Hand-over note after my visit to a toy brand that sells only through its own web shop and the large marketplaces.

They want an interactive robot puppy, sold as a kit. A child of about six finishes it with a parent, then plays with it indoors on tables and hard floors. It is a cheap product, 100,000 a year.

What they need:
- A clap, or a touch on top of the head, is answered with sounds, lit eyes and movement. The puppy bows and hops along, at least one bow a second on fresh cells.
- The kit arrives as finished units. The family needs one small cross-head screwdriver, no glue and no solder, and can't plug a wire into the wrong place.
- Finished, it fits a return carton 210 mm long, 140 mm wide and 170 mm high inside, and weighs at most 320 g with cells.
- It runs at 4.5 V on ordinary household cells. A child can't reach them without a tool, and the fastener can't get lost.
- Toy safety tests: 70 N of pull for ten seconds on anything a child can grip, and 0.34 N m of twist on the legs.
- Children will hold the legs while it moves. That must not break it, burn out the drive or hurt a finger.
- It survives a fall from a table, 0.8 m. Broken pieces are their main reason for returns, so they want to post a spare leg that the family can fit.
- Two colour versions come from one set of moulds, without paint.

The maker is a toy moulder with a hand assembly line. Its presses run one colour at a time, and the line has no machine for setting small parts, so whatever goes together blind must find its own place.

The designer's answer:

**What the brief asks of the structure**

Three loads size the structure: 70 N on any part that can be gripped, 0.34 N m on a leg, and a child holding the legs while the motor runs. The kit adds a line through the product. Everything pressed, glued, staked or soldered must be finished at the works, and only screws, snaps, plugs and push-in caps may be left for the family.

**A bow from one motor**

Four driven legs would need a second linkage running forward past motor and cells, and a plain walk still would not bow. I drive only the hind legs, both in phase. As they swing toes down and back, they push up the rump and the trunk tips about free shoulders. The hind soles are gripping TPE and the front soles smooth ABS, so each bow should shuffle the puppy ahead.

A 5 mm crank moves an 11.8 mm rocker through a 16.7 mm link. The hip is 19.6 mm from the crankshaft, which gives 50 degrees of swing. At full swing the trunk would tip about 25 degrees. Stops in the shoulders end the bow at 23, so that the weight still falls back on the haunches. The hind treads are bevelled 8.5 degrees toward the toes, to start the push farther back.

**Torque and speed at the crank**

If half of 290 g rests on the hind toes, 47 mm ahead of the hips, the crank needs at most about 1.4 N × 0.047 m × 0.45 = 0.03 N m, before any acceleration. A 130-size can motor with a 5 ohm winding, plus 1 ohm of cells and wiring, draws 0.75 A when stalled. At 3.9 mN m an ampere and 0.08 A idling, through 100.8:1 at an assumed 60%, that is 0.67 × 3.9 × 100.8 × 0.6 = 0.16 N m. Free speed is about 98 rpm, or 1.6 bows a second.

A worm would save stages. At about 35% efficiency it would leave only 0.09 N m, and 0.07 at 3.6 V, too little to be sure that the clutch described below slips. Three spur stages would need wheels up to 23 mm across. Four stages, 8:28, 10:30, 10:30 and 10:32 at module 0.5, keep the largest pitch diameter at 16 mm. The motor lies across the trunk, so all shafts are parallel and the gear case is 38 mm wide.

Acetal runs against nylon at every mesh. The first three wheels turn on 2 mm steel axles. The cranks turn directly in the greased PC case, which is cheap but open to wear. The grease is a polyalphaolefin one, bought as safe for PC, since others can crack it.

**When a child holds the legs**

A stalled motor heats its winding with 0.75² × 5 = 2.8 W, and the 1.1 A fuse does not notice. The output gear therefore runs loose on the crankshaft, and a spring presses its eight ridges into a ratchet. I estimate slip at 0.07 to 0.10 N m when greased. At 3.6 V the stall torque falls to about 0.12 N m, so a spring with five working coils, which would slip at 0.10 to 0.14, might hold and leave 1.8 W in the winding. This one has seven and is 29% weaker. Two clips keep the spring's thrust within the shaft, off the case.

The crankshaft is 3 mm hexagon steel with a milled step at each end, so the cranks only go home in phase.

**Legs that come off with one screw**

Each thigh sits on a 7 mm hexagon of its hip rocker and is held by one screw under a cap. The link cover keeps the rocker on its pin. The cover has its own screw 9 mm from the hip, close to the pull on the leg.

Each front leg turns on a hollow 9.2 mm trunnion, 10 mm long, in the gear case. A plain pin through a thin lug would be simpler, but it would have little length against a sideways pull on the paw. A washer-head screw on a post inside keeps the leg in and leaves it free to turn. The stops are two ribs in the same bore. The 0.34 N m twist puts about 49 N on each, at 3.5 mm radius, or about 11 MPa.

**Cells in the belly**

Three AA cells side by side need at least 43 mm, but the gear case between the hind legs is 38 mm wide. Three AAA cells at 10.7 mm pitch fit in a box 34.8 mm wide, and they lie low. The door hooks in at the front and closes with an M2 screw into a brass insert. A clip keeps the screw on the door.

**A head the family can close**

The head carries board, speaker, microphone, eye lamps and a touch electrode under the crown. All but two plugs are connected at the works. The family plugs in the neck's four-way plug and the left eye's two-way plug, whose sockets are the only ones still empty, so they can't be swapped. Muzzle and crown carry no wire and snap on over the seam.

**Colour, moulds and soft parts**

With one-colour presses and no paint, each colour is its own piece: white head and legs, grey trunk, turquoise goggles, paws, crown and tail. A second version needs only other granules. At this volume a steel mould for every plastic piece pays.

Shells are ABS, 2 mm on head and trunk and 1.6 mm on most small pieces. They have 1 degree of draft, and 4 degrees where the mould halves shut on each other in deep windows. The ears stand out farthest at the top and sides, so they are TPE, snapped on barbed blades.

Gear case, link covers and battery box are PC. In ABS, rated at 42 MPa for ten seconds, a sideways pull on a front paw would make the battery box yield at about 58 N and the gear case at 70. PC bears 60 MPa, so the box holds 58 × 60/42 = 83 N. It is dearer, and its screw holes are 0.15 mm wider.

**Order of assembly**

The right gear case half lies on the bench and takes axles, gears, motor, right crank, clutch, battery box, switch and tail. The left half comes down with two long dowels, which enter the right half before it meets the axles and the motor. The front dowel enters a slot, and the axles have 0.1 mm of play in the left half, so shrinkage should not stop it closing, which first shots must show. The left crank, rockers, links, covers and power knob follow, and the drive is then a closed unit.

At home the head closes round this unit, then muzzle and crown snap on. The trunk shells, legs, caps, cells and door follow. That takes thirteen screws and the door's own, and three more once muzzle and crown pieces have theirs.

**Check against the brief**

- Bows a second: met by calculation on fresh cells. It is 1.6 free and an estimated 1.5 on average, where one is asked. Travel over a table is to be tested.
- Clap, touch, sound and lit eyes: to be tested.
- Kit: met. All screws have a cross recess, and no glue or solder is left.
- Carton: met, at about 187 × 120 × 150 mm in 210 × 140 × 170.
- Mass: met by estimate, about 290 g of the 320 allowed, to be weighed.
- Cells: met for voltage (3 × 1.5 = 4.5 V), screw and clip. That the door stays shut in a fall is to be tested.
- Twist of 0.34 N m: met by calculation about the shoulder and hip axes. The shoulder's stops take 11 MPa, where ABS bears 42. Held at a hind leg, it puts up to about 34 N in the link, which bends the 4 mm acetal pins at about 9 MPa, of some 60. About other axes it is to be tested.
- Pull of 70 N: not met at muzzle and crown, and the main weakness. For their snaps, estimates run from a few newtons, if the hooks bend and slip, to about 90 N at the muzzle, if the barbs stay square. Muzzle and both crown pieces need a screw each, and where these can go has to be worked out: nose, tongue and hooks fill the muzzle, electrode and pegs the crown, and each screw needs a boss in one head shell that leaves the hooks free to bend. For battery box and gear case the pull on a front paw is met by calculation. With a front paw pulled sideways for ten seconds, the battery box bears about 83 N and the gear case 70 × 60/42 = 100 N. A pull that lasts would be too much: rated for good, at half that stress, they bear about 41 and 50 N. The leg's own ABS trunnion isn't shown to hold: 70 N at the sole bends its root at about 70 × 33.5/64 = 37 of 42 MPa, and that root is sharp. It needs a radius. A hind paw pulled sideways is nearly as tight, and what its hexagon and link cover bear must be worked out. The ears' barbs are open too, as are tail, nose, caps and hind soles. I kept metal out of the frame, so whatever falls short needs a thicker section, a deeper barb or a screw, and first shots must then confirm it.
- Held legs: not met for a finger, else to be tested. The push, at an estimated 0.35 A, already takes 0.27 × 3.9 × 100.8 × 0.6 = 0.06 N m, and the clutch may slip from 0.07, so whether the hop starts briskly is to be tested. So is whether the clutch slips on cells below 3 V. If it doesn't, the winding takes up to 0.5² × 5 = 1.3 W, and only a time limit on each run, which the model doesn't show yet, would protect it. How long the winding bears this has to be worked out. The gap behind the thigh opens from 2 to 14 mm, and I estimate 17 N on a finger there in mid-swing, and more near either end. The thigh needs a skirt that laps over the trunk's flank from outside, where the leg can still come off, and covers this gap all through the swing. The flank must be filled out to a flat under it, to keep the space between them below the toy trade's 5 mm.
- Fall from 0.8 m: to be tested.
- Spare leg: met. The barbed cap must be prised out and may be marked, so each spare comes with a new one. The hexagon would also take a hind leg 60 degrees out, so the leaflet shows the right position.
- Two colours: met.
- Price: not costed. That must be done before release, and the brand has yet to name its limit.

**What comes next**

1. Work out the screws for muzzle and crown, and the thigh's skirt with the flank under it, over the whole swing. The model that follows still lacks them. Finish the open sums for the pull and the winding, give the trunnion its radius, and cost the toy.
2. Order no moulds before that: each of these changes holds up release.
3. Pull, hold and drop first shots.

design.py (build123d, millimetres) builds the pieces and their assembly, and ends with product, the parts list, where each made piece names the folder of its shop programs. Its other words: bodies: what moves as one, the first standing still; joins: how the copies of a body hold; joints: a tree, each at 0 in the pose drawn; holds_by: the pair that keeps a setting, or hand, or load; lifted: off the floor for this move; stops: copies that meet at the end of a range; loops: pins that close a linkage; couples: gears, screws, belts and cables; springs: their two ends; cables: drawn only; order: each copy with the way it comes from, and how far; show: about six seconds of the product at work; yearly: how many are made in a year; spec: the ratings, loads, sizes and flows of such a product; turn: leaves its place by turning; drives: what moves each axis. Part 1 of 3:

FILE: design.py
"""Interactive robot puppy: a moulded kit toy whose one motor swings both hind legs, so that it bows and hops.

The nose points to -x and the dog's left is -y. It is drawn sitting, with the cranks at dead centre.
"""
import math
from bisect import bisect
from functools import cache

from build123d import *

# ================================================================ sizes
SIDE = Plane.XZ                                  # sketches in (x, z); heights run to the dog's left
FACE = Plane((0, 0, 0), (0, -1, 0), (-1, 0, 0))  # sketches in (left, z); heights run toward the nose
DRAFT, RIB_DRAFT, SHUT_DRAFT = 1.0, 0.6, 3.0
WINDOW_DRAFT = 4.0                               # edges of the deep windows, where the mould's halves shut on each other
WALL, THIN, RIB = 2.0, 1.6, 1.2                  # large shells, small shells, ribs
PLAY, GRIP, STRETCH = 0.1, 0.04, 0.3             # gap between fixed pieces; interference on shafts and in rubber
CROWN_HOOK, MUZZLE_HOOK = (4.5, 1.5, 0.7, 5), (6, 1.6, 0.7, 7)   # snap hooks: width, thickness, barb, depth of the catch in the head; they strain 2.5% and 1.6% going in
LIP_FROM, LIP_TO, LIP_HIGH = 1.0, 1.9, 1.2       # stepped lip along the seams
SCREW_D, SCREW_HEAD_D, SHORT_SCREW, LONG_SCREW = 2.2, 4.2, 6.5, 8   # thread-forming screws
PILOT_D, PC_PILOT_D, CLEAR_D, WELL_D, BOSS_D, SEAT = 1.7, 1.85, 2.5, 5.0, 4.8, 1.0   # PC needs wider holes than ABS
LEAD_IN = 0.4                                    # chamfer at the mouth of a bore
ROOT_R = 0.6                                     # radius at the roots of ribs, bosses and tongues

# head
HEAD_OUTLINE = ((43, 93), (30, 121), (2, 136), (-27, 133), (-45, 111), (-52, 78), (-44, 50), (-20, 38), (12, 41), (36, 63))
TUFTS = ((11, 68, 5, 5, 2.2), (4, 68, 8, 5.5, 1), (-1, 55, 4.5, 4, 3), (-8, 56, 8, 4.5, 1.4))
HEAD = (HEAD_OUTLINE, (10, 72, 50), 2.07, ())
TUFTED_HEAD = (*HEAD[:3], TUFTS)
EMBLEM = ((-2, 9), (-5, 5), (-10, 1), (-2.5, 0.5), (-2.5, -8), (2, -8), (6, -4), (7.5, 1), (6.5, 6), (1.5, 2.5), (1, 5.5), (-2, 5))
EMBLEM_AT, EMBLEM_HIGH = (-33, 0, 122), 0.5
GRILLE_AT, GRILLE_PITCH, GRILLE_WIDE, GRILLE_SLOTS = (35, 0, 107), 4.4, 1.8, (6, 13, 16, 13, 6)
LAP_SCREW, LAP_Z, LAP_SEAT = (-4, -3), 131, 133.1   # under the crown a screw ties the left shell to a tongue of the right one
NECK_SCREWS = ((19, 41), (26.5, 46.5))
NECK_CHEEK = ((10, 52), (16, 35), (32, 46), (27, 62))

# eyes and mask
EYE_AT, EYE_YAW, EYE_RISE, EYE_D = (-29.7, -34.2, 95.6), 38, 13, 32
EYE_SEAT, EYE_FLANGE, EYE_BULGE, REFLECTOR_DEEP = 3.6, 1.5, 1.2, 12
PUPIL_D, CUP_D, CUP_RIM, CUP_SEAT, CUP_DEEP, CUP_WALL = 11, 29, 1.45, 4.16, 8.2, 1.2
CUP_LAND = 7.7
LED_AT, LED_SEAT, LED_D = (-22.5, 93), 21, 5     # T-1 3/4 lamp
MASK_OUTLINE = ((0, -45, 112.5), (10, -43, 112), (19, -39, 114), (28, -30, 118.5), (37, -19, 115), (44, -8, 107), (48, -1.5, 98.5), (49.5, -1.5, 91),
                (49.5, -9, 81), (45.5, -21, 70), (38, -33, 66.5), (30, -41, 71.5), (24.5, -46, 82), (18.5, -48, 90.5), (10, -50, 95.3), (0, -51, 95.7))   # (left, x, z)
MASK_FIELD, MASK_RIM, MASK_RIM_WIDE, MASK_TAB = 1.4, 2.1, 1.7, 1.7
TAB_OUTLINE, RIVET_AT, RIVET_D = ((49, -4.5, 86.5), (49, 3.5, 91), (49, 3.5, 96.5), (48, -3.5, 99.5)), (49, 0.5, 93.7), 3
PEG_D, MASK_PEGS, STUD_HEAD = 3.0, ((18, -43, 104), (39, -30, 72.5), (47.5, -8, 96)), (4.4, 0.9)
MUZZLE_PEGS, MUZZLE_HOOKS = ((9.5, 80, 49),), ((-45.6, -17.9, 72), (-46.2, -17.8, 79.5))   # (left, z, mouth of the hole)

# muzzle
JAW_BASE, SNOUT_BASE, MOUTH_FLOOR, NOSE_SEAT = 35, 42, 50, 57
JAW_HALF = ((0, 54), (11.5, 56), (19, 68), (18.5, 84), (11, 95), (0, 95))
SNOUT_HALF = ((0, 72.5), (5, 68), (14.5, 70.5), (19, 80), (14.5, 92), (0, 95.8))
MOUTH_HALF = ((0, 59.5), (8.5, 62), (14.5, 72), (14, 78), (0, 78))
NOSE_HALF = ((0, 76.5), (4.5, 81), (9.7, 87), (9.7, 93.5), (5, 95), (0, 95))
TONGUE_HALF = ((0, 60.5), (6, 62), (10.5, 67), (6, 67.5), (0, 67))
JAW_CROWN, SNOUT_CROWN, NOSE_CROWN, TONGUE_CROWN = (0, 66, 18), (0, 87, 21.5), (0, 88, 7.6), (0, 64.5, 4.4)
TONGUE_PEGS, SMALL_PEG_D = ((-4, 64.5), (4, 64.5)), 2.0

# crown: arcs about a cross axis
CROWN_AXIS, BAND_R, BAND_WIDE, BAND_X, PAD_R, PAD_WIDE, PAD_X, CROWN_ROUND = (-7, 89), 50, 27, (-9.5, 28), 49, 24, (-19, -9.5), 5.5
BAND_HOOKS, PAD_HOOKS = ((2, -13.7, 131), (16, -13.7, 125.8)), ((-14, -12.1, 131.9),)
BAND_PEGS, PAD_PEGS = ((15, 6, 127.5),), ((-14, 5, 133.5),)   # (x, left, mouth of the hole)
ELECTRODE, ELECTRODE_Z, ELECTRODE_WIRE, STRIP = (1.5, 10, 15), 133.6, 6, 0.3   # (from x, to x, width)

# ears: x outward, y up, z forward
EAR_AT, EAR_YAW, EAR_LEAN = (13.5, -40, 125), 32, 15
EAR = (((21, -8), (23.5, 13), (17, 28), (4, 25.5), (-10, 15.5), (-19.5, 3), (-20, -7), (-25, -24), (-10, -31), (0, -26), (8.5, -27.5), (15.5, -19)), (-9, -14, 6.5, 11), 2.4, ())
EAR_DISH = (((17.7, -4), (19.3, 12), (15.5, 25), (6.7, 21.4), (-6.6, 12.6), (-15.4, -1.6), (-24, -22), (-4, -25), (10, -17)), (-3, -8, 14.6), 2.9, ())
TRAGUS = ((-2, -18), (2.5, -10), (4, -5), (7.5, -0.5), (3.5, 1), (0.5, 1.5), (3, 7), (1.5, 14), (-3, 9), (-9, 3), (-16, -3), (-14, -14))
DISH_RIM, DISH_DRAFT, TRAGUS_TOP = 6.8, 8, -2.6
EAR_CORES = ((-15, 3.5, 15), (15.5, 3, 7))   # (along, ahead, tip) on the root
ROOT_AT, ROOT_D, ROOT_BULGE, ROOT_SEAT, ROOT_FLANGE = (15.5, -33.3, 114), 17, 3.0, 3.9, 1.7
BLADE_ALONG, BLADE_THICK, BLADE_TIP, BARB_AT, BARB, KEY_FLAT = (-1.5, 7.1), 3.4, 10, 7, 0.8, 0.7   # the barbed blade that carries an ear

# speaker, microphone and board
SPEAKER_D, SPEAKER_RIM, SPEAKER_DEEP, SPEAKER_RIBS = 27, 2, 4.7, ((-9, 8), (0, 11.5), (9, 8))
MIC_AT, MIC_D, MIC_HIGH, BOOT_WALL, MIC_DEEP, MIC_PORT = (-24, 0, 42), 6, 2.7, 1.0, 2.3, 2
MIC_RIBS = ((-4.6, 1.6), (0, 2.2), (4.6, 1.6))
BOARD_AT, BOARD_SIZE, BOARD_THICK, BOARD_HOLES = (6, 34, 82), (40, 28), 1.2, ((-16.5, -10.5), (16.5, 10.5))
NECK_SOCKET, SOUND_SOCKET = ((6, -10), 4), ((2, 10), 5)   # JST PH (place, ways): their ways differ, so that they can't be swapped
SMALL_SOCKETS = ((-15.5, 10), (-8, 10), (16, 2.5))        # two ways: left eye, right eye, crown
SOCKET_PITCH, PLUG_TOP = 2.0, 8
EYE_LOOP = ((-24, -5, 88), (-26, -8, 68), (-8, -14, 58), (10, -8, 72), (0, 6, 85))   # the slack of the left eye's lead

# trunk
TRUNK = (((94, 40), (81, 63), (54, 76), (22, 75), (-3, 59), (-12, 39), (-1, 19), (25, 9), (60, 9), (86, 20)), (51, 40, 37), 2.12, ())
ARCH, ARCH_FLOOR, COLLAR_GAP = ((85, 12), (83, 31), (72, 44), (54, 52), (36, 46), (29, 30), (33, 8), (60, 0)), 18.8, 0.3
ARCH_INSET = 0.4                                 # at its floor the arch stands this far inside that outline
ROCKER_NOTCH = ((56, 75.8), (10, 21.5))
SHOULDER_NOTCH, NOTCH_FLOOR = ((-14, 14), (14.2, 14), (14.2, 35.2), (10.3, 39.8), (-14, 39.8)), 18.3
SHELL_SCREWS, SHELL_LUG = ((37, 31, 180), (50, 43.5, 100)), (9, 1.5, 2.6)   # (x, z, way to the arch's edge); width, screw seat, thickness
CHEST_AT, KNOB, KNOB_PROUD, KNOB_TRAVEL = (-6, 0, 28), (9, 6), 2.2, 3
KNOB_FLANGE, FLANGE_DEEP, SWITCH_DEEP, SWITCH, LEVER, LEVER_HIGH = (14, 8.5), (3.9, 5), 6.5, (11.6, 5.8, 5.5), 2.4, 4.5
TAIL_AXIS, TAIL_BEND, TAIL_D, TAIL_BALL, TAIL_END, TAIL_ROOT = (81, 72), 35.5, 15.6, 16.4, 20, 90.8
TAIL_PANEL = ((94.5, 54), (99, 40.5), (107.5, 46.5), (113, 57), (103, 64))
TAIL_NECK, NECK_Z, TAIL_FLANGE, TAIL_PEGS = 9, 38, (78.2, 81.2, 15), (20, 62)   # the flange: from x, to x, width
TAIL_SOCKET = ((74, 83.5), (30.7, 44.4))         # the gear case holds the tail's flange, beside a screw
SCAR_POCKET = (0.8, 4.4, 3.6)                    # depth, height, width: it takes the gate scars on the flange
REAR_NUB = (89.5, 27, 3, 2)                      # tip x, z, height, half width

# battery: three IEC R03 (AAA) cells
CELL_D, CELL_LONG, CELL_PITCH, BAY_AT = 10.3, 44.3, 10.7, (44.2, 26)
BOX_WALL, BOX_RIM, BOX_HALF, BOX_TOP, BOX_TABS, BOX_TAB = 1.2, 21, 17.4, 32.7, (31, 56), (5, 2)
DOOR_X, DOOR_HALF, DOOR_SCREW, DOOR_SEAT, DOOR_RIBS, DOOR_HOOK = (19.5, 76.5), 16.6, 71.9, 19.5, (31, 55), (2.6, 10)
DOOR_SWING = 0.4                                 # more room at the hooked edge, which swings ahead as the screw is undone
DOOR_THREAD, DOOR_SCREW_LONG, DOOR_BOSS, INSERT = 2, 6, 6.2, (3, 4)   # a captive M2 screw in a brass insert (diameter, length)
DOOR_CLIP, CLIP_ROOM = (4, 1.28, 0.4, 1.5), 0.8   # DIN 6799 1.5 keeps it on the door: outside, throat, thickness, groove
CONTACT_THICK, CONTACT_WIDE, CONTACT_BACK, CONTACT_SUNK = 0.2, 8.6, 10.4, 0.6
FOOT_WIDE, FOOT_LONG, FOOT_R, FOOT_PEG, FOOT_PEG_D = 4, 13, 0.4, 10.6, 1.6
COIL_D, COIL_WIRE, COIL_TURNS, COIL_FREE, COIL_FITTED = 5.5, 0.45, 3, 7.8, 4.4   # 3.6 N, and 2.5 N on the shortest cell (43.3)

# drive
CASE_HALF, CASE_WALL, COVER_FACE = 19, 1.5, 27
CASE_OUTLINE = ((3.9, 31), (15, 23.5), (30, 18.5), (62, 18.5), (73.5, 22.5), (77, 31), (75, 48), (65.4, 62.3), (47, 66.5), (37, 62), (29.5, 53), (21, 45.5), (11, 40.5), (3.5, 37.8))
COVER_OUTLINE = ((29, 28), (38, 19.5), (52, 16.3), (62, 16.3), (72, 17.6), (76.7, 21.2), (78, 28), (73.5, 44), (69.5, 50.5), (63, 53.6), (38.5, 55.4), (29, 39))
CASE_SCREWS, CASE_DOWELS = ((9.5, 23, 56), (41, 67.5, -66), (73.5, 57.5, 211), (79.8, 28.4, 158)), ((14, 27.6), (73.5, 37.5))   # (x, z, way to the case)
DOWEL_D, DOWEL_LONG = 2.4, 8.5                   # the dowels meet before the axles and the motor do
COVER_SCREW, COVER_BOSS = (71, 34), 5.5          # beside the hip, where the link cover takes the pull on a hind leg
HIP_RIB, HIP_RIB_LONG, HIP_RIB_HIGH = (72.2, 24), 13, 7.5   # behind the battery box a rib runs up from the hip's pin to the rear dowel's boss
DOWEL_BOSS, DOWEL_SLOT = 4.6, 0.6                # the front dowel's hole is a slot, this much longer toward the rear one
AXLE_PLAY = 0.1                                  # the axles stand snug in the right half and have this play in the left
WIRE_GATE, GATE_WIDE, GATE_DEEP, WIRE_D = (25.5, 49.5), 2.2, 5, 0.9   # a slot in the right half keeps the four wires out of the seam
MOTOR_AT, MOTOR_D, MOTOR_FLATS, MOTOR_LONG, MOTOR_TAGS, AXLE_D = (41, 42), 20, 15, 25, (4, 14.5), 2
MOTOR_NOSE, MOTOR_BELL, MOTOR_SHAFT = (6, 1.6), (10, 2), 9.5   # the 130 frame's two bosses (diameter, length), and its shaft
MOTOR_POCKET, CRADLE_D = 6, 9                    # the left half holds the can's end, the right half its nose
MODULE, SHIFT, BACKLASH, WHEEL_WIDE, TEETH_LONG = 0.5, 0.35, 0.08, 2.5, 4.5   # a longer pinion stands on a plain hub
TOOTH_ROOT_R = 0.2                               # radius at the roots of all gear teeth
GEAR_PLAY, JOURNAL_PLAY = 0.1, 0.15              # with all play taken up, the contact ratio stays over 1.05
STAGES = ((8, 28, 88), (10, 30, 25), (10, 30, -12), (10, 32, -81))   # pinion teeth, wheel teeth, way to the wheel: 100.8 to 1
WHEEL_Y, PINION_LONG, MOTOR_PINION = (15.75, 12.5, 8.95), (3.8, 4.5, 8.7), (12.6, 18)   # each wheel's right face; the pinion's two faces
AXLE_LONG, AXLE_ENDS, AXLE_BOSS, SPACER = (40, 18, 26), (22.3, 17.7, 17.7), 3.9, (3, 0.4, 23)   # each axle's right end; the spacer's diameter, wall and length
SHAFT_AF, SHAFT_LONG, JOURNAL_D, JOURNAL_FROM = 3, 41.5, 7.4, 14.1
SHAFT_STEP = (0.4, 2)                            # height over the axis and length of the step at each end: a crank goes home one way only
CLIP, GROOVE_WIDE, WASHER = (6, 1.94, 0.6, 2.3), 0.65, (9, 4.3, 0.8)   # DIN 6799 2.3 and ISO 7089 M4: outside, throat or bore, thickness, groove
GROOVE_D = CLIP[3]
RATCHET_D, RATCHET_Y, RATCHET_TEETH, TOOTH_HIGH, TOOTH_FLANK, OUTPUT_WIDE = 13, (1.3, 4.8), 8, 0.9, 40, 3.2
SPRING_D, SPRING_WIRE, SPRING_COILS, SPRING_FREE, SPRING_SEAT = 7.2, 0.7, 7, 14.5, 12.2   # 5.3 to 6.5 N: greased, the clutch slips at 0.07 to 0.10 N m
CRANK_R, LINK_LONG, ROCKER_LONG, LINK_PIN, LINK_EYE, ARM_THICK, RUN = 5, 16.7, 11.8, 4, 7, 2.7, 0.25
HIP, HIP_PIN, HIP_HUB, HIP_HEX, HIP_SEAT, HIP_END = (70, 25), 5, 9, 7, 30.5, 38.8

# front legs
SHOULDER, SHOULDER_RANGE, LUG_R, LUG_ROOT = (7.5, 33.5), (-7, 23), 5.8, (-3.5, 9)   # the root's ends, rearward
LUG_FROM, LUG_THICK, LUG_EYE = CASE_HALF + RUN, 4.5, 25.5   # the eye stands out beyond the lug
LUG_FOOT, SHANK_RIBS, SHANK_RIB = 15, (-3.3, 6.7), 2   # inside the shank the lug runs on as two ribs
TRUNNION_D, TRUNNION_FLOOR, TRUNNION_WEB, TRUNNION_BORE = 9.2, 9, (11.6, 13.6), 6.3   # a hollow pivot, 10 deep in the gear case
SHOULDER_POST, SHOULDER_HEAD, SHOULDER_CAP = 4.4, (6, 0.6), (7.5, 3)   # a washer-head screw on a post keeps it in, under a flush cap
STOP_ARC, STOP_HIGH = 30, 2.3                    # two ribs in the bore end the bow while the weight still falls back
ANKLE, SHANK_LEAN, SHANK_SPLAY = (-6, -28.3, 10.5), 19, 12
SHANK = ((0, 0, 13.5, 12), (14, 1, 11.3, 9.8), (21, 1.5, 9.5, 7.5))   # (height, rearward, half length, half width)
CUFF, CUFF_TILT = ((11.8, 1.3, 13.1, 11.5), (14.8, 1.6, 12.7, 11.1)), 7
SHANK_PANEL, PANEL_DEEP = ((-17, 2.4), (4.8, 3.4), (4.6, 9.8), (-17, 11.8)), 0.45   # (rearward, height): it runs round the front
SHANK_BEVEL = ((9, 14.5), (16.3, LUG_FROM))    # (height, left): the inner half clears the chest
SHANK_SCREW, SHANK_DOWEL, SHANK_TAB, TAB_THICK = (-3, 18), (1, 25.5), 26, 2.4
FRONT_PAW_AT, FRONT_TOE_OUT, TOE_SCREW = (-11, -30.5, 0), 19, (-21, 6, 33.5)   # (x, z, left)
FRONT_PAW_HALF = ((0, -14), (6, -16.5), (13, -17), (17.4, -8.5), (15.8, 4), (11.5, 17), (0, 21.5))
FRONT_TOE_HALF = ((0, -20), (9.5, -18.3), (12, -9), (8, 4), (0, 6))
FRONT_PAW_CROWN, FRONT_TOE_CROWN, SOLE = (-4, 0, 14.8), (-8, 0, 16), 1.5
HEEL_FLAT = 0.6                                  # a flat on the front sole leaves room for its gate's scar

# hind legs
THIGH_OUTLINE = ((83, 22), (75, 41), (56, 51), (38, 46), (31, 29), (35, 10), (56, 5), (77, 9))
THIGH_SEAM, THIGH_FOOT = 38, 13.5
THIGH, THIGH_BACK = (THIGH_OUTLINE, (50, 28, 13.5), 2.2, ()), (THIGH_OUTLINE, (50, 28, 7), 2.8, ())
KNEE = ((25, 41), (38, 39), (45, 34.5), (50, 24), (57, 14.5), (58, 5), (25, 5))
KNEE_FACET, KNEE_DEEP = ((47.5, 30), (44.5, 25), (47, 19.5), (54, 17.5), (54, 30)), 1.1
CAP_D, CAP_SEAT, CAP_SLANT, CAP_THICK, CAP_HEX = 14, 46.6, 22, 2.6, 8.5
CAP_PLUG, PLUG_GRIP = 8, (41.6, 44.5)
THIGH_SCREWS, THIGH_TAB = ((46, 38), (52, 19.5)), 36.8
HIND_PAW_AT, HIND_TOE_OUT = (48.5, -39.3, SOLE), 18
HIND_PAW_HALF = ((0, -20), (6, -22.5), (13, -23), (17.6, -13.5), (16.3, 4), (12.5, 22), (0, 27))
HIND_TOE_HALF = ((0, -26), (9, -24.2), (11.8, -14.5), (8, 0), (0, 2))
HIND_PAW_CROWN, HIND_TOE_CROWN = (-4, 0, 13.2), (-12, 0, 13.8)
SOLE_STUDS, STUD_D, STUD_LONG = ((-13, -7), (-13, 7), (14, 0)), 3.2, 2.9
TREAD_R, TREAD_BEVEL = 20.5, 8.5                 # the tread rises toward the toes, so that the push starts behind the centre of mass

# ================================================================ shapes that the pieces are built from
# A form is (outline, crown, fullness, lumps): a closed spline, given by its poles, that swells to the crown (x, y, height),
# or (x, y, height, depth) if its two sides differ. Fullness 2 gives an elliptic section and 3 a full one. A lump is (x, y, length, width, height).

def tan(degrees):
    return math.tan(math.radians(degrees))


def polar(centre, radius, degrees):
    return centre[0] + radius * math.cos(math.radians(degrees)), centre[1] + radius * math.sin(math.radians(degrees))


def point(centre, left=0.0):
    return [centre[0], -left, centre[1]]


def way_to(a, b):
    return math.degrees(math.atan2(b[1] - a[1], b[0] - a[0]))


def spline_points(poles, steps=6):
    """Points along the closed cubic spline with these poles."""
    points = []
    for i in range(len(poles)):
        near = [Vector(poles[(i + j - 1) % len(poles)]) for j in range(4)]
        for t in (k / steps for k in range(steps)):
            shares = ((1 - t) ** 3, 3 * t ** 3 - 6 * t * t + 4, 3 * (t + t * t - t ** 3) + 1, t ** 3)
            points.append(sum((p * (s / 6) for p, s in zip(near, shares)), Vector()))
    return points


def outline(poles, out=0.0):
    """The face inside that spline (poles anticlockwise), grown by out."""
    p = spline_points(poles)
    grown = [p[i] + (p[(i + 1) % len(p)] - p[i - 1]).cross(Vector(0, 0, 1)).normalized() * out for i in range(len(p))]
    return Face(Wire([Edge.make_spline(grown, periodic=True)]))


def both_sides(half):
    """Poles of an outline that is symmetric about its second axis, from one half of them."""
    return (*half, *((-p[0], *p[1:]) for p in reversed(half) if p[0]))


@cache
def surface(form, lean):
    """A function that gives the form's point in a direction from the foot of its crown."""
    poles, (cx, cy, height, *depth), full, lumps = form
    rim = sorted((math.atan2(p.Y - cy, p.X - cx), math.hypot(p.X - cx, p.Y - cy)) for p in spline_points(poles, 60))
    angles, radii = zip((rim[-1][0] - math.tau, rim[-1][1]), *rim, (rim[0][0] + math.tau, rim[0][1]))

    def point(dx, dy, dz):
        angle = math.atan2(dy, dx)
        i = min(bisect(angles, angle), len(angles) - 1)
        across = math.hypot(dx, dy) / (radii[i - 1] + (radii[i] - radii[i - 1]) * (angle - angles[i - 1]) / (angles[i] - angles[i - 1]))
        up = dz / (depth[0] if depth and dz < 0 else height)
        draft = full * lean * height / (sum(radii) / len(radii)) * up / math.hypot(across, up)
        reach = (across ** full * (1 + draft) + abs(up) ** full) ** (-1 / full)
        x, y, z = cx + dx * reach, cy + dy * reach, dz * reach
        rise = sum(h * math.exp(-((x - lx) / a) ** 2 - ((y - ly) / b) ** 2) for lx, ly, a, b, h in lumps)
        return Vector(x, y, z + rise * math.tanh(z / 10))
    return point


def skin_point(form, way, out=0.0, lean=0.0):
    """The point that lies out above the form in that direction, and the normal there."""
    point, way = surface(form, lean), way.normalized()
    u = way.cross(Vector(0.3, 0.5, 0.81) if abs(way.Z) < 0.5 else Vector(1, 0, 0)).normalized() * 0.01
    v = way.cross(u)
    normal = (point(*(way + u)) - point(*(way - u))).cross(point(*(way + v)) - point(*(way - v))).normalized()
    return point(*way) + normal * out, normal


@cache
def dome(form, out=0.0, at=Plane.XY, past=0.0, toward=(0, 0, 1), lean=tan(DRAFT)):
    """The solid under a form, grown by out and continued by past below its base; toward picks another half of the whole body."""
    poles, (cx, cy, height, *_), _, lumps = form
    size = [(max(p[i] for p in poles) - min(p[i] for p in poles)) / 2.2 for i in (0, 1)] + [height]
    base, cells = Plane((cx, cy, 0), z_dir=toward), 72 if lumps else 36
    grid = []
    for u in (1.22 * (2 * i / cells - 1) for i in range(cells + 1)):
        grid.append([])
        for v in (1.22 * (2 * j / cells - 1) for j in range(cells + 1)):
            tilt, turn = math.hypot(u * math.sqrt(1 - 0.14 * v * v), v * math.sqrt(1 - 0.14 * u * u)) * math.pi / 2, math.atan2(v, u)
            way = (base.x_dir * math.cos(turn) + base.y_dir * math.sin(turn)) * math.sin(tilt) + base.z_dir * math.cos(tilt)
            grid[-1].append(skin_point(form, Vector(*(w * s for w, s in zip(way, size))), out, lean)[0])
    sheet = Face.make_surface_from_array_of_points(grid, tol=0.04 if lumps else 0.02, min_deg=3)
    return at * smaller(block((-150, 150), (-150, 150), (-past, 150), base), sheet)


def smaller(solid, sheet):
    """The smaller of the two solids into which a sheet cuts a solid."""
    return min(Compound(list(solid.split(sheet, Keep.ALL))).solids(), key=lambda s: s.volume)


def prism(face, start, end, at=Plane.XY):
    """A face of the XY plane, drawn straight from height start to end."""
    return at * Solid.extrude(face.face().moved(Location((0, 0, start))), (0, 0, end - start))


def other_side(shape):
    return shape.mirror(Plane.XZ)


def polygon(points, radius=0.0, out=0.0):
    """A face with these corners, rounded, and grown by out."""
    edge = Wire.make_polygon(points)
    edge = edge.offset_2d(out, kind=Kind.INTERSECTION) if out else edge
    face = Face(edge)
    return face.fillet_2d(radius + out, face.vertices()) if radius else face


def tapered(face, start, end, angle=DRAFT, at=Plane.XY):
    """A face drawn from height start, where it has its size, to end; it grows on the way by the draft angle."""
    near = face.outer_wire()
    far = near.offset_2d(abs(end - start) * tan(angle), kind=Kind.INTERSECTION)
    return at * Solid.make_loft([near.moved(Location((0, 0, start))), far.moved(Location((0, 0, end)))], ruled=True)


def flared(poles, start, end, angle, out=0.0, at=Plane.XY):
    """A spline outline drawn from height start to end; it grows on the way by the draft angle."""
    rims = [outline(poles, out + abs(h - start) * tan(angle)).outer_wire().moved(Location((0, 0, h))) for h in (start, end)]
    return at * Solid.make_loft(rims, ruled=True)


def slot(centre, way, long, wide):
    """A face with round ends that reaches from centre that far along a way."""
    return polygon([polar(polar(centre, u, way), v, way + 90) for u, v in ((-wide / 2, -wide / 2), (long, -wide / 2), (long, wide / 2), (-wide / 2, wide / 2))], wide / 2 - 0.2)


def pin(centre, d, start, end, angle=0.0, at=Plane.XY):
    """A round pin, boss or hole of diameter d at height start; it grows toward end by the draft angle."""
    foot, long = Plane((*centre[:2], start), (1, 0, 0), (0, 0, end - start)), abs(end - start)
    return at * (Solid.make_cone(d / 2, d / 2 + long * tan(angle), long, foot) if angle else Solid.make_cylinder(d / 2, long, foot))


def peg(centre, d, tip, root, at=Plane.XY, angle=0.0):
    """A peg with a lead-in at its tip; it grows toward its root by the draft angle."""
    lead = math.copysign(0.4, root - tip)
    section = polygon(((0, tip), (d / 2 - 0.3, tip), (d / 2, tip + lead), (d / 2 + abs(root - tip) * tan(angle), root), (0, root)))
    return at * Location((*centre[:2], 0)) * Solid.revolve(Plane.XZ * section, 360, Axis.Z)


def boss(centre, d, tip, root, angle=RIB_DRAFT, at=Plane.XY):
    """A boss of diameter d at its tip that grows by the draft angle and runs out into its wall with a radius."""
    foot, rise = d / 2 + (abs(root - tip) - ROOT_R) * tan(angle), math.copysign(ROOT_R, tip - root)
    blend = Edge.make_tangent_arc((foot, root + rise), (foot - d / 2, root + rise - tip), (foot + ROOT_R, root))
    section = Wire([*Wire.make_polygon([(foot + ROOT_R, root), (0, root), (0, tip), (d / 2, tip), (foot, root + rise)], close=False).edges(), blend])
    return at * Location((*centre[:2], 0)) * Solid.revolve(Plane.XZ * Face(section), 360, Axis.Z)


def round_end(solid, way, radius):
    """The solid with the edges of its farthest face that way rounded."""
    return solid.fillet(radius, solid.faces().sort_by(Axis((0, 0, 0), way))[-1].edges())


def rooted(solid, way):
    """The solid with a radius round its farthest face that way, by which it runs out into a flat wall."""
    root = solid.faces().sort_by(Axis((0, 0, 0), way))[-1]
    wall = block((-50, 50), (-50, 50), (0, 1), Plane(root.center(), z_dir=way))
    whole = (solid + wall).solid()
    return whole.fillet(ROOT_R, [e for e in whole.edges() if root.distance_to(e @ 0.5) < 1e-3]) - wall


def post(centre, mouth, hook, root, at=Plane.XY):
    """A drafted peg that fits its hole at the mouth, and is long enough to enter it before such hooks are bent."""
    _, _, barb, deep = hook
    long = deep + 5 * barb + WALL + 0.5
    return peg(centre, PEG_D - PLAY - 2 * long * tan(RIB_DRAFT), mouth - long, root, at, RIB_DRAFT)


def barbed_plug(centre, d, tip, root, at=Plane.XY):
    """A soft plug with two barb rings for a hole of diameter d."""
    r, ring, step = (d + STRETCH / 2) / 2, d / 2 + STRETCH - 0.05, (root - tip) / 2.4
    section = ((0, tip), (r - 0.3, tip), (ring, tip + step), (r, tip + step), (ring, tip + 2 * step), (r, tip + 2 * step), (r, root), (0, root))
    return turned(section, at.location * Location((*centre[:2], 0)))


def stake(centre, d, foot, grip, staked, at=Plane.XY):
    """A stud that stands grip high from height foot, with its staked head, or as moulded with the same volume."""
    head, high = 1.7 * d, math.copysign(0.3 * d, grip)
    if staked:
        return pin(centre, d, foot, foot + grip, 0, at) + pin(centre, head, foot + grip, foot + grip + high, 0, at)
    return pin(centre, d, foot, foot + grip + high * (head / d) ** 2, 0, at)


def pilot(centre, floor, mouth, at=Plane.XY, d=PC_PILOT_D):
    """A blind, drafted hole for a screw (in PC, unless d is given), a dowel or an axle."""
    return pin(centre, d - PLAY / 2, floor, mouth, RIB_DRAFT, at)


def lead_in(centre, d, mouth, way, at=Plane.XY, size=LEAD_IN):
    """The chamfer at the mouth of a bore that runs on from there upward (1) or downward (-1)."""
    return pin(centre, d - 2 * PLAY, mouth + way * (size + PLAY), mouth, 45, at)


def sector(centre, radius, start, end):
    """A wedge between two ways that reaches past that radius."""
    return polygon((centre, polar(centre, radius, start), polar(centre, 1.2 * radius, (start + end) / 2), polar(centre, radius, end)))


def turned(points, at=Plane.XY):
    """The solid of revolution with this (radius, height) section."""
    return at * Solid.revolve(Plane.XZ * polygon(points), 360, Axis.Z)


def block(xs, ys, zs, at=Plane.XY):
    return at * Solid.make_box(xs[1] - xs[0], ys[1] - ys[0], zs[1] - zs[0], Plane((xs[0], ys[0], zs[0])))


def rectangle(xs, ys):
    return polygon(((xs[0], ys[0]), (xs[1], ys[0]), (xs[1], ys[1]), (xs[0], ys[1])))


def hexagon(centre, across_flats, turn=0.0):
    return polygon([polar(centre, across_flats / math.sqrt(3), turn + 60 * k) for k in range(6)])


def tangent_plane(form, near, x_dir=None, lean=0.0):
    """The plane that touches a side form near that point; on the seam its x runs to the dog's right."""
    point, normal = skin_point(form, SIDE.to_local_coords(Vector(near)) - Vector(*form[1][:2], 0), 0, lean)
    origin, normal = SIDE.from_local_coords(point), SIDE.from_local_coords(normal)
    return Plane(origin, Vector(x_dir) - normal * normal.dot(Vector(x_dir)) if x_dir else (0, 1, 0), normal)


def across(frame):
    """For a frame that stands on the seam: the side plane through its origin, with y along the frame's normal."""
    return Plane(frame.origin, frame.z_dir.cross(SIDE.z_dir), SIDE.z_dir)


def mirrored(piece):
    with BuildPart() as twin:
        add(piece)
        mirror(about=Plane.XZ, mode=Mode.REPLACE)
    return twin.part


def seam_lip(form):
    return prism(outline(form[0], -LIP_FROM) - outline(form[0], -LIP_TO), -LIP_HIGH, 0, SIDE)


def seam_rebate(form):
    return prism(outline(form[0], PLAY - LIP_FROM) - outline(form[0], -WALL - 0.6), -1, LIP_HIGH + 0.2, SIDE)


# ================================================================ head
EYE = Plane(EYE_AT, z_dir=Vector(0, -1, 0).rotate(Axis.X, -EYE_RISE).rotate(Axis.Z, -EYE_YAW))
EYE = Plane(EYE.origin, Vector(1, 0, 0) - EYE.z_dir * EYE.z_dir.X, EYE.z_dir)
EAR_PLANE = Plane(EAR_AT, Vector(0, -1, 0).rotate(Axis.Z, EAR_YAW), Vector(-1, 0, 0).rotate(Axis.Y, EAR_LEAN).rotate(Axis.Z, EAR_YAW))
ROOT = tangent_plane(HEAD, ROOT_AT, EAR_PLANE.z_dir)
ROOT = Plane(ROOT.origin, -ROOT.y_dir, ROOT.z_dir)   # x runs along the ear's foot, y ahead
GRILLE, MIC, BROW = (tangent_plane(HEAD, at) for at in (GRILLE_AT, MIC_AT, EMBLEM_AT))
BOARD = Plane(BOARD_AT, SIDE.x_dir, SIDE.z_dir)
JAW, SNOUT = (both_sides(JAW_HALF), JAW_CROWN, 4.4, ()), (both_sides(SNOUT_HALF), SNOUT_CROWN, 2.4, ())
NOSE, TONGUE = (both_sides(NOSE_HALF), NOSE_CROWN, 2.6, ()), (both_sides(TONGUE_HALF), TONGUE_CROWN, 2.3, ())
CHEEK_FROM = CASE_HALF + PLAY


def face_skin(out):
    """The front of the whole head, grown by out."""
    return dome(HEAD, out, SIDE, 0, (-1, 0, 0), 0)


def top_skin(out):
    return dome(HEAD, out, SIDE, 0, (0, 1, 0), 0)


def inner_face(near):
    """The plane of the left head shell's inner face near a point."""
    return tangent_plane(HEAD, near, (0, 1, 0), tan(DRAFT)).offset(-WALL)


def hook_frame(at, draw):
    """For a hook at this point of a rim on the left: x points outward, z along the draw, and the origin lies on the shell's inner face."""
    wall = inner_face(Vector(at) - Vector(draw) * WALL)
    return Plane(wall.intersect(Axis(at, draw)), (0, -1, 0), draw), wall.z_dir


def along_wall(at, draw, section, wide):
    """A hook's section (outward, height over the shell's inner face), drawn along the rim, with drafted ends. Its root follows the shell; what lies inside is square to the draw."""
    frame, normal = hook_frame(at, draw)

    def place(u, end, w):
        high = w - (frame.x_dir * u + frame.y_dir * end * wide / 2).dot(normal) / frame.z_dir.dot(normal) * (w > 0)
        return frame.from_local_coords((u, end * (wide / 2 + (high - WALL - 1) * tan(SHUT_DRAFT)), high))
    return Solid.make_loft([Wire.make_polygon([place(u, end, w) for u, w in section]) for end in (-1, 1)], ruled=True)


def hooks(places, draw, size):
    """Hooks on both sides of a piece; the barbs point outward, clear of its outline."""
    wide, thick, barb, deep = size
    out, top, tip = barb + PLAY / 2, -deep - PLAY, -deep - 5 * barb
    section = ((2 * PLAY - thick, tip), (-0.3, tip), (out, -deep - 1.5 * barb), (out, top), (0, top), (-PLAY, WALL + 0.6), (-0.6, WALL + 1.7), (-thick, WALL + 1.7))
    left = [along_wall(at, draw, section, wide) for at in places]
    return left + [other_side(hook) for hook in left]


def hook_slots(places, draw, size, top=5):
    wide, thick, barb, _ = size
    return [block((-thick - barb - 2 * PLAY, PLAY / 2), (-wide / 2 - PLAY, wide / 2 + PLAY), (-2.6, top), hook_frame(at, draw)[0]) for at in places]


def hook_catches(places, draw, size):
    """Two ribs inside the head for each barb to catch under."""
    wide, deep = size[0], size[3]
    frames = [hook_frame(at, draw)[0] for at in places]
    return [tapered(rectangle((v - RIB / 2, v + RIB / 2), (-deep, 3)), PLAY, 14, RIB_DRAFT, Plane(frame.origin, frame.y_dir, frame.x_dir))
            for frame in frames for v in (0.9 - wide / 2, wide / 2 - 0.9)]


def keyed_round(d, start, end, at):
    """A round plug with one flat."""
    return pin((0, 0), d, start, end, 0, at) - block((d / 2 - KEY_FLAT, 30), (-20, 20), (-30, 30), at)


def eye_reflector(under=0.0):
    """The dish behind an eye disc, with the disc's seat; under gives the inside of its wall."""
    r = EYE_D / 2
    return turned(((0, -REFLECTOR_DEEP - 1.15 * under), (0.5, -REFLECTOR_DEEP - 1.15 * under), (r - 0.5 + under / 4, -EYE_SEAT - under), (r + EYE_FLANGE + 0.2 + under / 2, -EYE_SEAT - under),
                   (r + 12 + under, 6 - EYE_SEAT - under), (0, 6)), EYE)


def seam_ribs(at, places, deep, held):
    """Ribs (place, tip) from the side wall, with notches that take the rim of a part lying across the seam."""
    return [tapered(rectangle((t - RIB / 2, t + RIB / 2), (-deep - THIN, 0)), tip, 30, RIB_DRAFT, across(at)) - at * held for t, tip in places]


def boot_outside():
    half = MIC_D / 2 + BOOT_WALL
    return block((-half, half), (-half, half), (-MIC_HIGH - BOOT_WALL, 0))


@cache
def head_half():
    """What the two head shells share, on the left."""
    with BuildPart() as shell:
        add(dome(TUFTED_HEAD, 0, SIDE))
        add(tapered(polygon(NECK_CHEEK, 3.5), CHEEK_FROM, CHEEK_FROM + WALL, -DRAFT, SIDE))
        with BuildPart(mode=Mode.SUBTRACT):   # the room inside
            add(dome(TUFTED_HEAD, -WALL, SIDE, 1))
            add(eye_reflector(WALL), mode=Mode.SUBTRACT)
            seat = ROOT_D / 2 + ROOT_FLANGE + 0.3
            add(turned(((0, -ROOT_SEAT), (seat, -ROOT_SEAT), (seat + 5, -1), (0, 2)), ROOT), mode=Mode.SUBTRACT)
            add(pin(LED_AT, LED_D + 3, LED_SEAT, 34, DRAFT, SIDE), mode=Mode.SUBTRACT)
            add(seam_ribs(GRILLE, SPEAKER_RIBS, SPEAKER_DEEP + SPEAKER_RIM, pin((0, 0), SPEAKER_D + PLAY, -SPEAKER_DEEP - SPEAKER_RIM, -SPEAKER_DEEP)), mode=Mode.SUBTRACT)
            add(seam_ribs(MIC, MIC_RIBS, MIC_DEEP + MIC_HIGH + BOOT_WALL, boot_outside().moved(Location((0, 0, -MIC_DEEP)))), mode=Mode.SUBTRACT)
            add(hook_catches(MUZZLE_HOOKS, (-1, 0, 0), MUZZLE_HOOK) + hook_catches(BAND_HOOKS + PAD_HOOKS, (0, 0, 1), CROWN_HOOK), mode=Mode.SUBTRACT)
        add(eye_reflector(), mode=Mode.SUBTRACT)
        add(pin(LED_AT, LED_D + PLAY, LED_SEAT - 1, 36, 0, SIDE), mode=Mode.SUBTRACT)
        add(keyed_round(ROOT_D + 2 * PLAY, -6, 4, ROOT), mode=Mode.SUBTRACT)
        add([pin(at, CLEAR_D, CASE_HALF - 1, CASE_HALF + 4, 0, SIDE) for at in NECK_SCREWS], mode=Mode.SUBTRACT)
        add([pin(tuple(at), PEG_D, at.Z - 4.6, 8, 0, EYE) for at in mask_pegs()], mode=Mode.SUBTRACT)
        add([pin(at, PEG_D, at[2] - 5, 55, 0, FACE) for at in MUZZLE_PEGS], mode=Mode.SUBTRACT)
        add(hook_slots(MUZZLE_HOOKS, (-1, 0, 0), MUZZLE_HOOK) + hook_slots(BAND_HOOKS + PAD_HOOKS, (0, 0, 1), CROWN_HOOK), mode=Mode.SUBTRACT)
        add([pin((x, -y), PEG_D, mouth - 5, 140) for x, y, mouth in BAND_PEGS + PAD_PEGS], mode=Mode.SUBTRACT)
    return shell.part


def head_openings(out=0.0):
    """Speaker slots, microphone port, electrode wire hole and neck, all across the seam."""
    with BuildSketch(mode=Mode.PRIVATE) as slots:
        for k, long in enumerate(GRILLE_SLOTS):
            with Locations((0, (k - 2) * GRILLE_PITCH)):
                SlotOverall(long + 2 * out, GRILLE_WIDE + 2 * out)
    return [*(prism(face, -3.6, 1, GRILLE) for face in slots.faces()), prism(slot((0, 0), 0, 4, MIC_PORT + 2 * out), -3, 1, MIC), prism(slot((ELECTRODE_WIRE, 0), 90, 4, 3 + 2 * out), 127, 135),
            tapered(polygon(NECK_CHEEK, 3.5, 0.4 + out), CHEEK_FROM + out, -3, SHUT_DRAFT, SIDE)]


def emblem(side):
    """The part of the flame on the forehead that lies on the left (1) or right (-1) shell, drawn on the left."""
    flame = polygon([(BROW.origin.X + v * BROW.z_dir.Z, -u * side) for u, v in EMBLEM])
    return (prism(flame, 105, 135) & dome(HEAD, EMBLEM_HIGH, SIDE)) - dome(HEAD, -0.6, SIDE, 1)


def lap_block(zs, start, end, under=0.0):
    """A bar under the top of the head that runs from the seam into the wall."""
    bar = tapered(rectangle((LAP_SCREW[0] - BOSS_D / 2, LAP_SCREW[0] + BOSS_D / 2), (zs[0], zs[1] - under)), start, end, RIB_DRAFT, SIDE)
    return bar & dome(HEAD, -WALL / 2, SIDE, -start)


def make_left_head_shell():   # the seam between the shells runs down the forehead and through the flame
    with BuildPart() as shell:
        add(head_half())
        add(emblem(1))
        add(seam_lip(HEAD))
        add(head_openings(), mode=Mode.SUBTRACT)
        add(lap_block((LAP_Z, LAP_SEAT), 0, 12))
        add([pin(LAP_SCREW, WELL_D, LAP_SEAT, 140), pin(LAP_SCREW, CLEAR_D, LAP_Z - 1, 140)], mode=Mode.SUBTRACT)
    return shell.part


def make_right_head_shell():
    posts = [(BOARD_AT[0] + u, BOARD_AT[2] + v) for u, v in BOARD_HOLES]
    with BuildPart() as shell:
        add(head_half())
        add(emblem(-1))
        add(seam_rebate(HEAD), mode=Mode.SUBTRACT)
        add(head_openings(), mode=Mode.SUBTRACT)
        add(lap_block((LAP_Z - BOSS_D, LAP_Z), LAP_SCREW[1] - BOSS_D / 2, 26, 0.06))
        add(pin((LAP_SCREW[0], -LAP_SCREW[1]), PILOT_D, LAP_Z - BOSS_D - 1, LAP_Z + 1), mode=Mode.SUBTRACT)
        for x in (ELECTRODE[0] + RIB, ELECTRODE[1] - RIB):   # ribs that carry the electrode up under the crown
            add(tapered(rectangle((x - RIB / 2, x + RIB / 2), (128, ELECTRODE_Z)), 0, ELECTRODE[2] / 2, -RIB_DRAFT, SIDE) - dome(HEAD, -WALL / 4, SIDE, 1))
        add([pin(at, BOSS_D - 0.4, BOARD_AT[1], 52, RIB_DRAFT, SIDE) & dome(HEAD, -1, SIDE) for at in posts])
        add([pin(at, PILOT_D, BOARD_AT[1] - 1, BOARD_AT[1] + SHORT_SCREW, 0, SIDE) for at in posts], mode=Mode.SUBTRACT)
        mirror(about=Plane.XZ, mode=Mode.REPLACE)
    return shell.part


def on_face(place, out=1.0):
    """The point of the head's skin, and its normal, toward a place given as (left, x, z)."""
    return skin_point(HEAD, Vector(place[1], place[2], place[0]) - Vector(*HEAD[1][:2], 0), out)


def toward_eye(point):
    """A point of the head form as it lies in the left eye's plane."""
    seen = EYE.to_local_coords(SIDE.from_local_coords(point))
    return seen.X, seen.Y


def mask_outline(inset):
    """The left half of the goggles, a little past the seam, drawn along the eye's axis."""
    line = [on_face(tuple(p)) for p in spline_points(both_sides(MASK_OUTLINE), 3)]
    edge = [toward_eye(line[i][0] + (line[i + 1][0] - line[i - 1][0]).normalized().cross(line[i][1]) * inset) for i in range(-2, 3 * len(MASK_OUTLINE))]
    return prism(Face(Wire([Edge.make_spline(edge), Edge.make_line(edge[-1], edge[0])])), -32, 8, EYE)


def mask_pegs():
    """Where each peg of the mask meets the skin, in the eye's plane."""
    return [EYE.to_local_coords(SIDE.from_local_coords(on_face(place, 0)[0])) for place in MASK_PEGS]


def mask_stud(at, staked):
    """A stud through the shell, with its staked head against the inner face, or as moulded with the same volume."""
    wall, d, (head, high) = inner_face(EYE.from_local_coords(at - Vector(0, 0, WALL))).offset(-PLAY), PEG_D - PLAY, STUD_HEAD
    stud = pin(tuple(at), d + PLAY / 2, at.Z + 4, at.Z - 9, -RIB_DRAFT, EYE) & block((-9, 9), (-9, 9), (0 if staked else -high * (head / d) ** 2, 9), wall) & dome(HEAD, MASK_FIELD / 2, SIDE)
    return stud + (pin(tuple(at), head, at.Z - 9, at.Z + 4, 0, EYE) & block((-9, 9), (-9, 9), (-high, 0), wall)) if staked else stud


@cache
def make_left_mask(staked=True):   # the goggles are two halves that meet in a seam on the bridge; each is drawn along its eye's axis
    rivet = on_face(RIVET_AT, MASK_RIM)[0]
    with BuildPart() as mask:
        add(dome(HEAD, MASK_RIM, SIDE) & mask_outline(0))
        add(mask_outline(MASK_RIM_WIDE) - dome(HEAD, MASK_FIELD, SIDE, 1), mode=Mode.SUBTRACT)
        add(prism(polygon([toward_eye(on_face(p)[0]) for p in TAB_OUTLINE], 0.7), -20, 8, EYE) & dome(HEAD, MASK_TAB, SIDE))
        add(pin(tuple(rivet), RIVET_D, rivet.Z + 0.2, rivet.Z - 1.2, 42, SIDE))
        add(dome(HEAD, PLAY, SIDE, 1), mode=Mode.SUBTRACT)
        add([mask_stud(at, staked) for at in mask_pegs()])
        add(pin((0, 0), EYE_D + 2 * PLAY, -6, 8, 0, EYE), mode=Mode.SUBTRACT)
    return mask.part


def make_right_mask(staked=True):
    return mirrored(make_left_mask(staked))


def make_eye_disc():
    r = EYE_D / 2
    with BuildPart() as disc:
        with BuildSketch(Plane.XZ):
            with BuildLine():
                top = TangentArc((0, EYE_BULGE), (r, -0.2), tangent=(1, 0))
                rim = Polyline(top @ 1, (r, 1.05 - EYE_SEAT), (r + EYE_FLANGE, 1.05 - EYE_SEAT), (r + EYE_FLANGE, -EYE_SEAT), (r - 1.4, -EYE_SEAT), (r - 1.6, -1.4))
                under = TangentArc((0, EYE_BULGE - 1.5), rim @ 1, tangent=(1, 0))
                Line(under @ 0, top @ 0)
            make_face()
        revolve(axis=Axis.Z)
    return disc.part

def make_eye_cup():
    """The dark ground of an eye, trapped under the disc; the lamp shines through its middle."""
    r, hole, lean = CUP_D / 2, PUPIL_D / 2, (CUP_SEAT - CUP_RIM) * tan(SHUT_DRAFT)
    slope = (REFLECTOR_DEEP - EYE_SEAT) / (EYE_D / 2 - 1)
    with BuildPart() as cup:
        with BuildSketch(Plane.XZ):
            Polygon((hole, -CUP_DEEP), (r - 1.5, -CUP_SEAT - 1.5 * slope), (r, -CUP_SEAT), (r - lean, -CUP_RIM), (r - CUP_WALL, -CUP_RIM),
                    (r - CUP_WALL - lean, -EYE_SEAT), (hole + lean, CUP_WALL - CUP_DEEP), align=None)
        revolve(axis=Axis.Z)
        split(bisect_by=Plane.XY.offset(-CUP_LAND))   # a land on its back for the gate
    return cup.part


def muzzle_body(out):
    """Jaw and snout with the mouth and the nose's seat, grown by out."""
    past = 0.3 * bool(out)
    jaw = dome(JAW, out, FACE.offset(JAW_BASE), past) - flared(both_sides(MOUTH_HALF), MOUTH_FLOOR + out * 0.9, 60, DRAFT, -out * 0.8, FACE)
    return jaw + dome(SNOUT, out, FACE.offset(SNOUT_BASE), past) - flared(NOSE[0], NOSE_SEAT + out, 70, DRAFT, PLAY / 2 - out * 0.8, FACE)


def make_muzzle():
    within = dome(SNOUT, -THIN / 2, FACE.offset(SNOUT_BASE)) + block((-12, 12), (77, 83), (30, SNOUT_BASE + 1), FACE)
    with BuildPart() as muzzle:
        add(muzzle_body(0))
        add(muzzle_body(-THIN), mode=Mode.SUBTRACT)
        add(face_skin(PLAY), mode=Mode.SUBTRACT)
        add([post((side * u, z), mouth, MUZZLE_HOOK, 62, FACE) & within for u, z, mouth in MUZZLE_PEGS for side in (1, -1)])
        add(hooks(MUZZLE_HOOKS, (-1, 0, 0), MUZZLE_HOOK))
        add(pin(NOSE_CROWN, CLEAR_D, NOSE_SEAT - 3, NOSE_SEAT + 1, 0, FACE), mode=Mode.SUBTRACT)
        add([pin(at, SMALL_PEG_D + PLAY, MOUTH_FLOOR - 3, MOUTH_FLOOR + 1, 0, FACE) for at in TONGUE_PEGS], mode=Mode.SUBTRACT)
    return muzzle.part


def make_nose():
    seat = FACE.offset(NOSE_SEAT)
    with BuildPart() as nose:
        add(dome(NOSE, 0, seat))
        add(dome(NOSE, -1.5, seat, 0.5) - pin(NOSE_CROWN, BOSS_D, -1, 9, DRAFT, seat), mode=Mode.SUBTRACT)
        add(pin(NOSE_CROWN, PILOT_D, -1, SHORT_SCREW - 0.5, 0, seat), mode=Mode.SUBTRACT)
    return nose.part


def make_tongue(staked=True):
    floor = FACE.offset(MOUTH_FLOOR)
    with BuildPart() as tongue:
        add(dome(TONGUE, 0, floor))
        add([stake(at, SMALL_PEG_D, 0, -0.9 * THIN, staked, floor) for at in TONGUE_PEGS])
    return tongue.part


def crown_body(r, wide, xs, inset=0.0):
    """A length of the rounded arch that runs over the head."""
    half = wide / 2 - inset
    with BuildPart(mode=Mode.PRIVATE) as body:
        with BuildSketch(Plane((0, 0, 0), (0, -1, 0), (0, 0, 1))) as section:
            Polygon((-half - 0.6, r - 14), (half + 0.6, r - 14), (half - 0.4, r - inset), (0.4 - half, r - inset), align=None)
            fillet(section.vertices().group_by(Axis.Y)[-1], CROWN_ROUND - inset)
        revolve(axis=Axis.Y)
        ends = ((xs[0] + inset - 0.6, 115), (xs[1] - inset + 0.6, 115), (xs[1] - inset - 1.4, 145), (xs[0] + inset + 0.2, 145))
        add(prism(polygon([(x - CROWN_AXIS[0], z - CROWN_AXIS[1]) for x, z in ends]), -20, 20, SIDE), mode=Mode.INTERSECT)
    return body.part.moved(Location((CROWN_AXIS[0], 0, CROWN_AXIS[1])))


def crown_piece(r, wide, xs, places, pegs, rounded):
    with BuildPart() as piece:
        add(crown_body(r, wide, xs))
        for end, radius in rounded:
            face = piece.faces().filter_by(GeomType.PLANE).sort_by(Axis.X)[end]
            fillet([e for e in face.edges() if math.dist((e.center().X, e.center().Z), CROWN_AXIS) > r - 11], radius)
        add(crown_body(r, wide, xs, THIN), mode=Mode.SUBTRACT)
        add(top_skin(PLAY), mode=Mode.SUBTRACT)
        add(hooks(places, (0, 0, 1), CROWN_HOOK))
        add([post((x, side * y), mouth, CROWN_HOOK, 145) & (crown_body(r, wide, xs, THIN / 2) + top_skin(0)) for x, y, mouth in pegs for side in (1, -1)])
    return piece.part


def make_crown_band():
    x0, x1, wide = ELECTRODE
    with BuildPart() as band:
        add(crown_piece(BAND_R, BAND_WIDE, BAND_X, BAND_HOOKS, BAND_PEGS, ((0, 0.8), (-1, 1.5))))
        for y in (-wide / 4, wide / 4):   # ribs that keep the electrode down
            add(tapered(rectangle((x0, x1), (y - RIB / 2, y + RIB / 2)), ELECTRODE_Z + STRIP + PLAY, 140, RIB_DRAFT) & crown_body(BAND_R, BAND_WIDE, BAND_X, THIN / 2))
    return band.part


def make_crown_pad():
    return crown_piece(PAD_R, PAD_WIDE, PAD_X, PAD_HOOKS, PAD_PEGS, ((0, 2.4),))


def make_touch_electrode():
    x0, x1, wide = ELECTRODE
    with BuildPart() as plate:
        with BuildSketch(), Locations(((x0 + x1) / 2, 0)):
            RectangleRounded(x1 - x0, wide, 1)
        extrude(amount=STRIP)
    return plate.part


def ear_blade(out=0.0):
    """The ear root's blade, with a barb along each side, grown by out."""
    half, barb = BLADE_THICK / 2 + out, BARB_AT - out
    side = ((half, -1), (half, barb), (half + BARB, barb), (half + BARB, BARB_AT + 0.5), (half - 0.6, BLADE_TIP + 4 * out))
    plan = both_sides(((0, BLADE_ALONG[0]), (4, BLADE_ALONG[0] + 0.3), (4, BLADE_ALONG[1] - 0.3), (0, BLADE_ALONG[1])))
    return (prism(polygon(both_sides(side)), -10, 10, Plane.YZ) & prism(polygon([(x, y) for y, x in plan[::-1]], 0, out), -1, 12)) - root_dome(-THIN / 2)


def root_dome(out=0.0):
    """The ball whose cap is the ear root's dome."""
    radius = (ROOT_D ** 2 / 4 + ROOT_BULGE ** 2) / (2 * ROOT_BULGE)
    return Plane((0, 0, ROOT_BULGE - radius), (0, 1, 0), (-1, 0, 0)) * Solid.make_sphere(radius + out, angle1=-90, angle2=90).rotate(Axis.Z, 90)


def make_ear_root():
    r, foot = ROOT_D / 2, -ROOT_SEAT - 1.4
    with BuildPart() as root:
        with BuildSketch(Plane.XZ):
            with BuildLine():
                top = TangentArc((0, ROOT_BULGE), (r, 0), tangent=(1, 0))
                rim = Polyline(top @ 1, (r + ROOT_SEAT * tan(DRAFT), -ROOT_SEAT), (r + ROOT_FLANGE, -ROOT_SEAT), (r + ROOT_FLANGE, foot), (r - 2, foot), (r - 2.2, -0.6))
                under = TangentArc((0, ROOT_BULGE - THIN), rim @ 1, tangent=(1, 0))
                Line(under @ 0, top @ 0)
            make_face()
        revolve(axis=Axis.Z)
        add([tapered(rectangle((r - KEY_FLAT, 20), (-10, 10)), -ROOT_SEAT, 5), block((r + 2 * PLAY, 20), (-10, 10), (foot, 0))], mode=Mode.SUBTRACT)
        add(ear_blade())
    return root.part


def ear_dish(out=0.0):
    return EAR_PLANE * dome(EAR_DISH, out, lean=tan(DISH_DRAFT)).mirror(Plane.XY).moved(Location((0, 0, DISH_RIM)))


def ear_cores(out=0.0):
    return [pin(at, 2 + 2 * out, at[2] + out, -5, 2 * DRAFT, ROOT) for at in EAR_CORES]


@cache
def make_left_ear():
    with BuildPart() as ear:
        add(dome(EAR, 0, EAR_PLANE, 1, (0.75, 0.66, 0), 0))
        add(ear_dish() - flared(TRAGUS, TRAGUS_TOP, -9, 14, -0.6, EAR_PLANE), mode=Mode.SUBTRACT)
        add(ear_cores(), mode=Mode.SUBTRACT)
        add(dome(HEAD, 0.5, SIDE), mode=Mode.SUBTRACT)
        add(ROOT * root_dome(), mode=Mode.SUBTRACT)
        add(ROOT * ear_blade(PLAY / 2), mode=Mode.SUBTRACT)
    return ear.part


def make_right_ear():
    return mirrored(make_left_ear())


def make_microphone_boot():
    with BuildPart() as boot:
        add(boot_outside())
        with Locations((0, 0, -BOOT_WALL)):
            Cylinder((MIC_D - STRETCH) / 2, MIC_HIGH, align=(Align.CENTER, Align.CENTER, Align.MAX), mode=Mode.SUBTRACT)
        Hole(MIC_PORT / 2)
    return boot.part


def make_main_board():
    with BuildPart() as board:
        with BuildSketch():
            RectangleRounded(*BOARD_SIZE, 2)
            with Locations(*BOARD_HOLES):
                Circle(CLEAR_D / 2, mode=Mode.SUBTRACT)
            for at, ways in (NECK_SOCKET, SOUND_SOCKET, *((at, 2) for at in SMALL_SOCKETS)):
                with Locations(at), GridLocations(SOCKET_PITCH, 0, ways, 1):
                    Circle(0.375, mode=Mode.SUBTRACT)
        extrude(amount=BOARD_THICK)
    return board.part


# ================================================================ trunk
CHEST = tangent_plane(TRUNK, CHEST_AT)
BAY_X = tuple(BAY_AT[0] + way * ((CELL_LONG + COIL_FITTED) / 2 + CONTACT_THICK) for way in (-1, 1))
BAY_ROOF = BOX_TOP - BOX_WALL
DOOR_GROOVE = (THIN + 2 * PLAY, THIN + 2.5 * PLAY + DOOR_CLIP[2])   # from the head of the door's screw
# The contacts as (end of the bay, middle, cells that it touches); the single ones are the battery's plus and minus.
CONTACTS = ((0, -CELL_PITCH, 1), (1, CELL_PITCH, 1), (0, CELL_PITCH / 2, 2), (1, -CELL_PITCH / 2, 2))
CELLS = ((1, -CELL_PITCH), (0, 0), (1, CELL_PITCH))   # (end of the bay at which its minus pole meets a spring, middle)


def hip_arch(out=0.0):
    return flared(ARCH, ARCH_FLOOR - out, 40, WINDOW_DRAFT, out - ARCH_INSET, SIDE)


def shoulder_notch(out=0.0):
    return tapered(polygon(SHOULDER_NOTCH, 5, out), NOTCH_FLOOR - out, 40, WINDOW_DRAFT, SIDE)


def cover_passage():
    """The shell slides on over the link cover and the shoulder's boss."""
    return [*(tapered(face, ARCH_FLOOR + 1, floor, DRAFT, SIDE) for face, floor in ((polygon(COVER_OUTLINE, 3, RUN), 4), (rectangle(*ROCKER_NOTCH), 12))), shoulder_boss(RUN)]


def shoulder_boss(out=0.0):
    return pin(SHOULDER, TRUNNION_D + RUN + 2 * (THIN + PLAY + out), CASE_HALF + 4 * out, 0, DRAFT, SIDE)


def shell_lugs(start, end, out=0.0, angle=0.0):
    faces = [slot(at, at[2], 10, SHELL_LUG[0] + 2 * out) for at in SHELL_SCREWS]
    return [tapered(face, start, end, angle, SIDE) if angle else prism(face, start, end, SIDE) for face in faces]


def door_outline(out=0.0, ahead=0.0):
    x0, x1, taper = DOOR_X[0] - ahead, DOOR_X[1], DOOR_HALF * tan(WINDOW_DRAFT)
    return polygon(((x0, 0), (x0 + taper, -DOOR_HALF), (x1 - taper, -DOOR_HALF), (x1, 0), (x1 - taper, DOOR_HALF), (x0 + taper, DOOR_HALF)), 2.5, out)


def tail_neck(xs, out=0.0, angle=DRAFT):
    half = TAIL_NECK / 2 + out
    return tapered(rectangle(xs, (NECK_Z - half, NECK_Z + half)), half, -2, angle, SIDE)
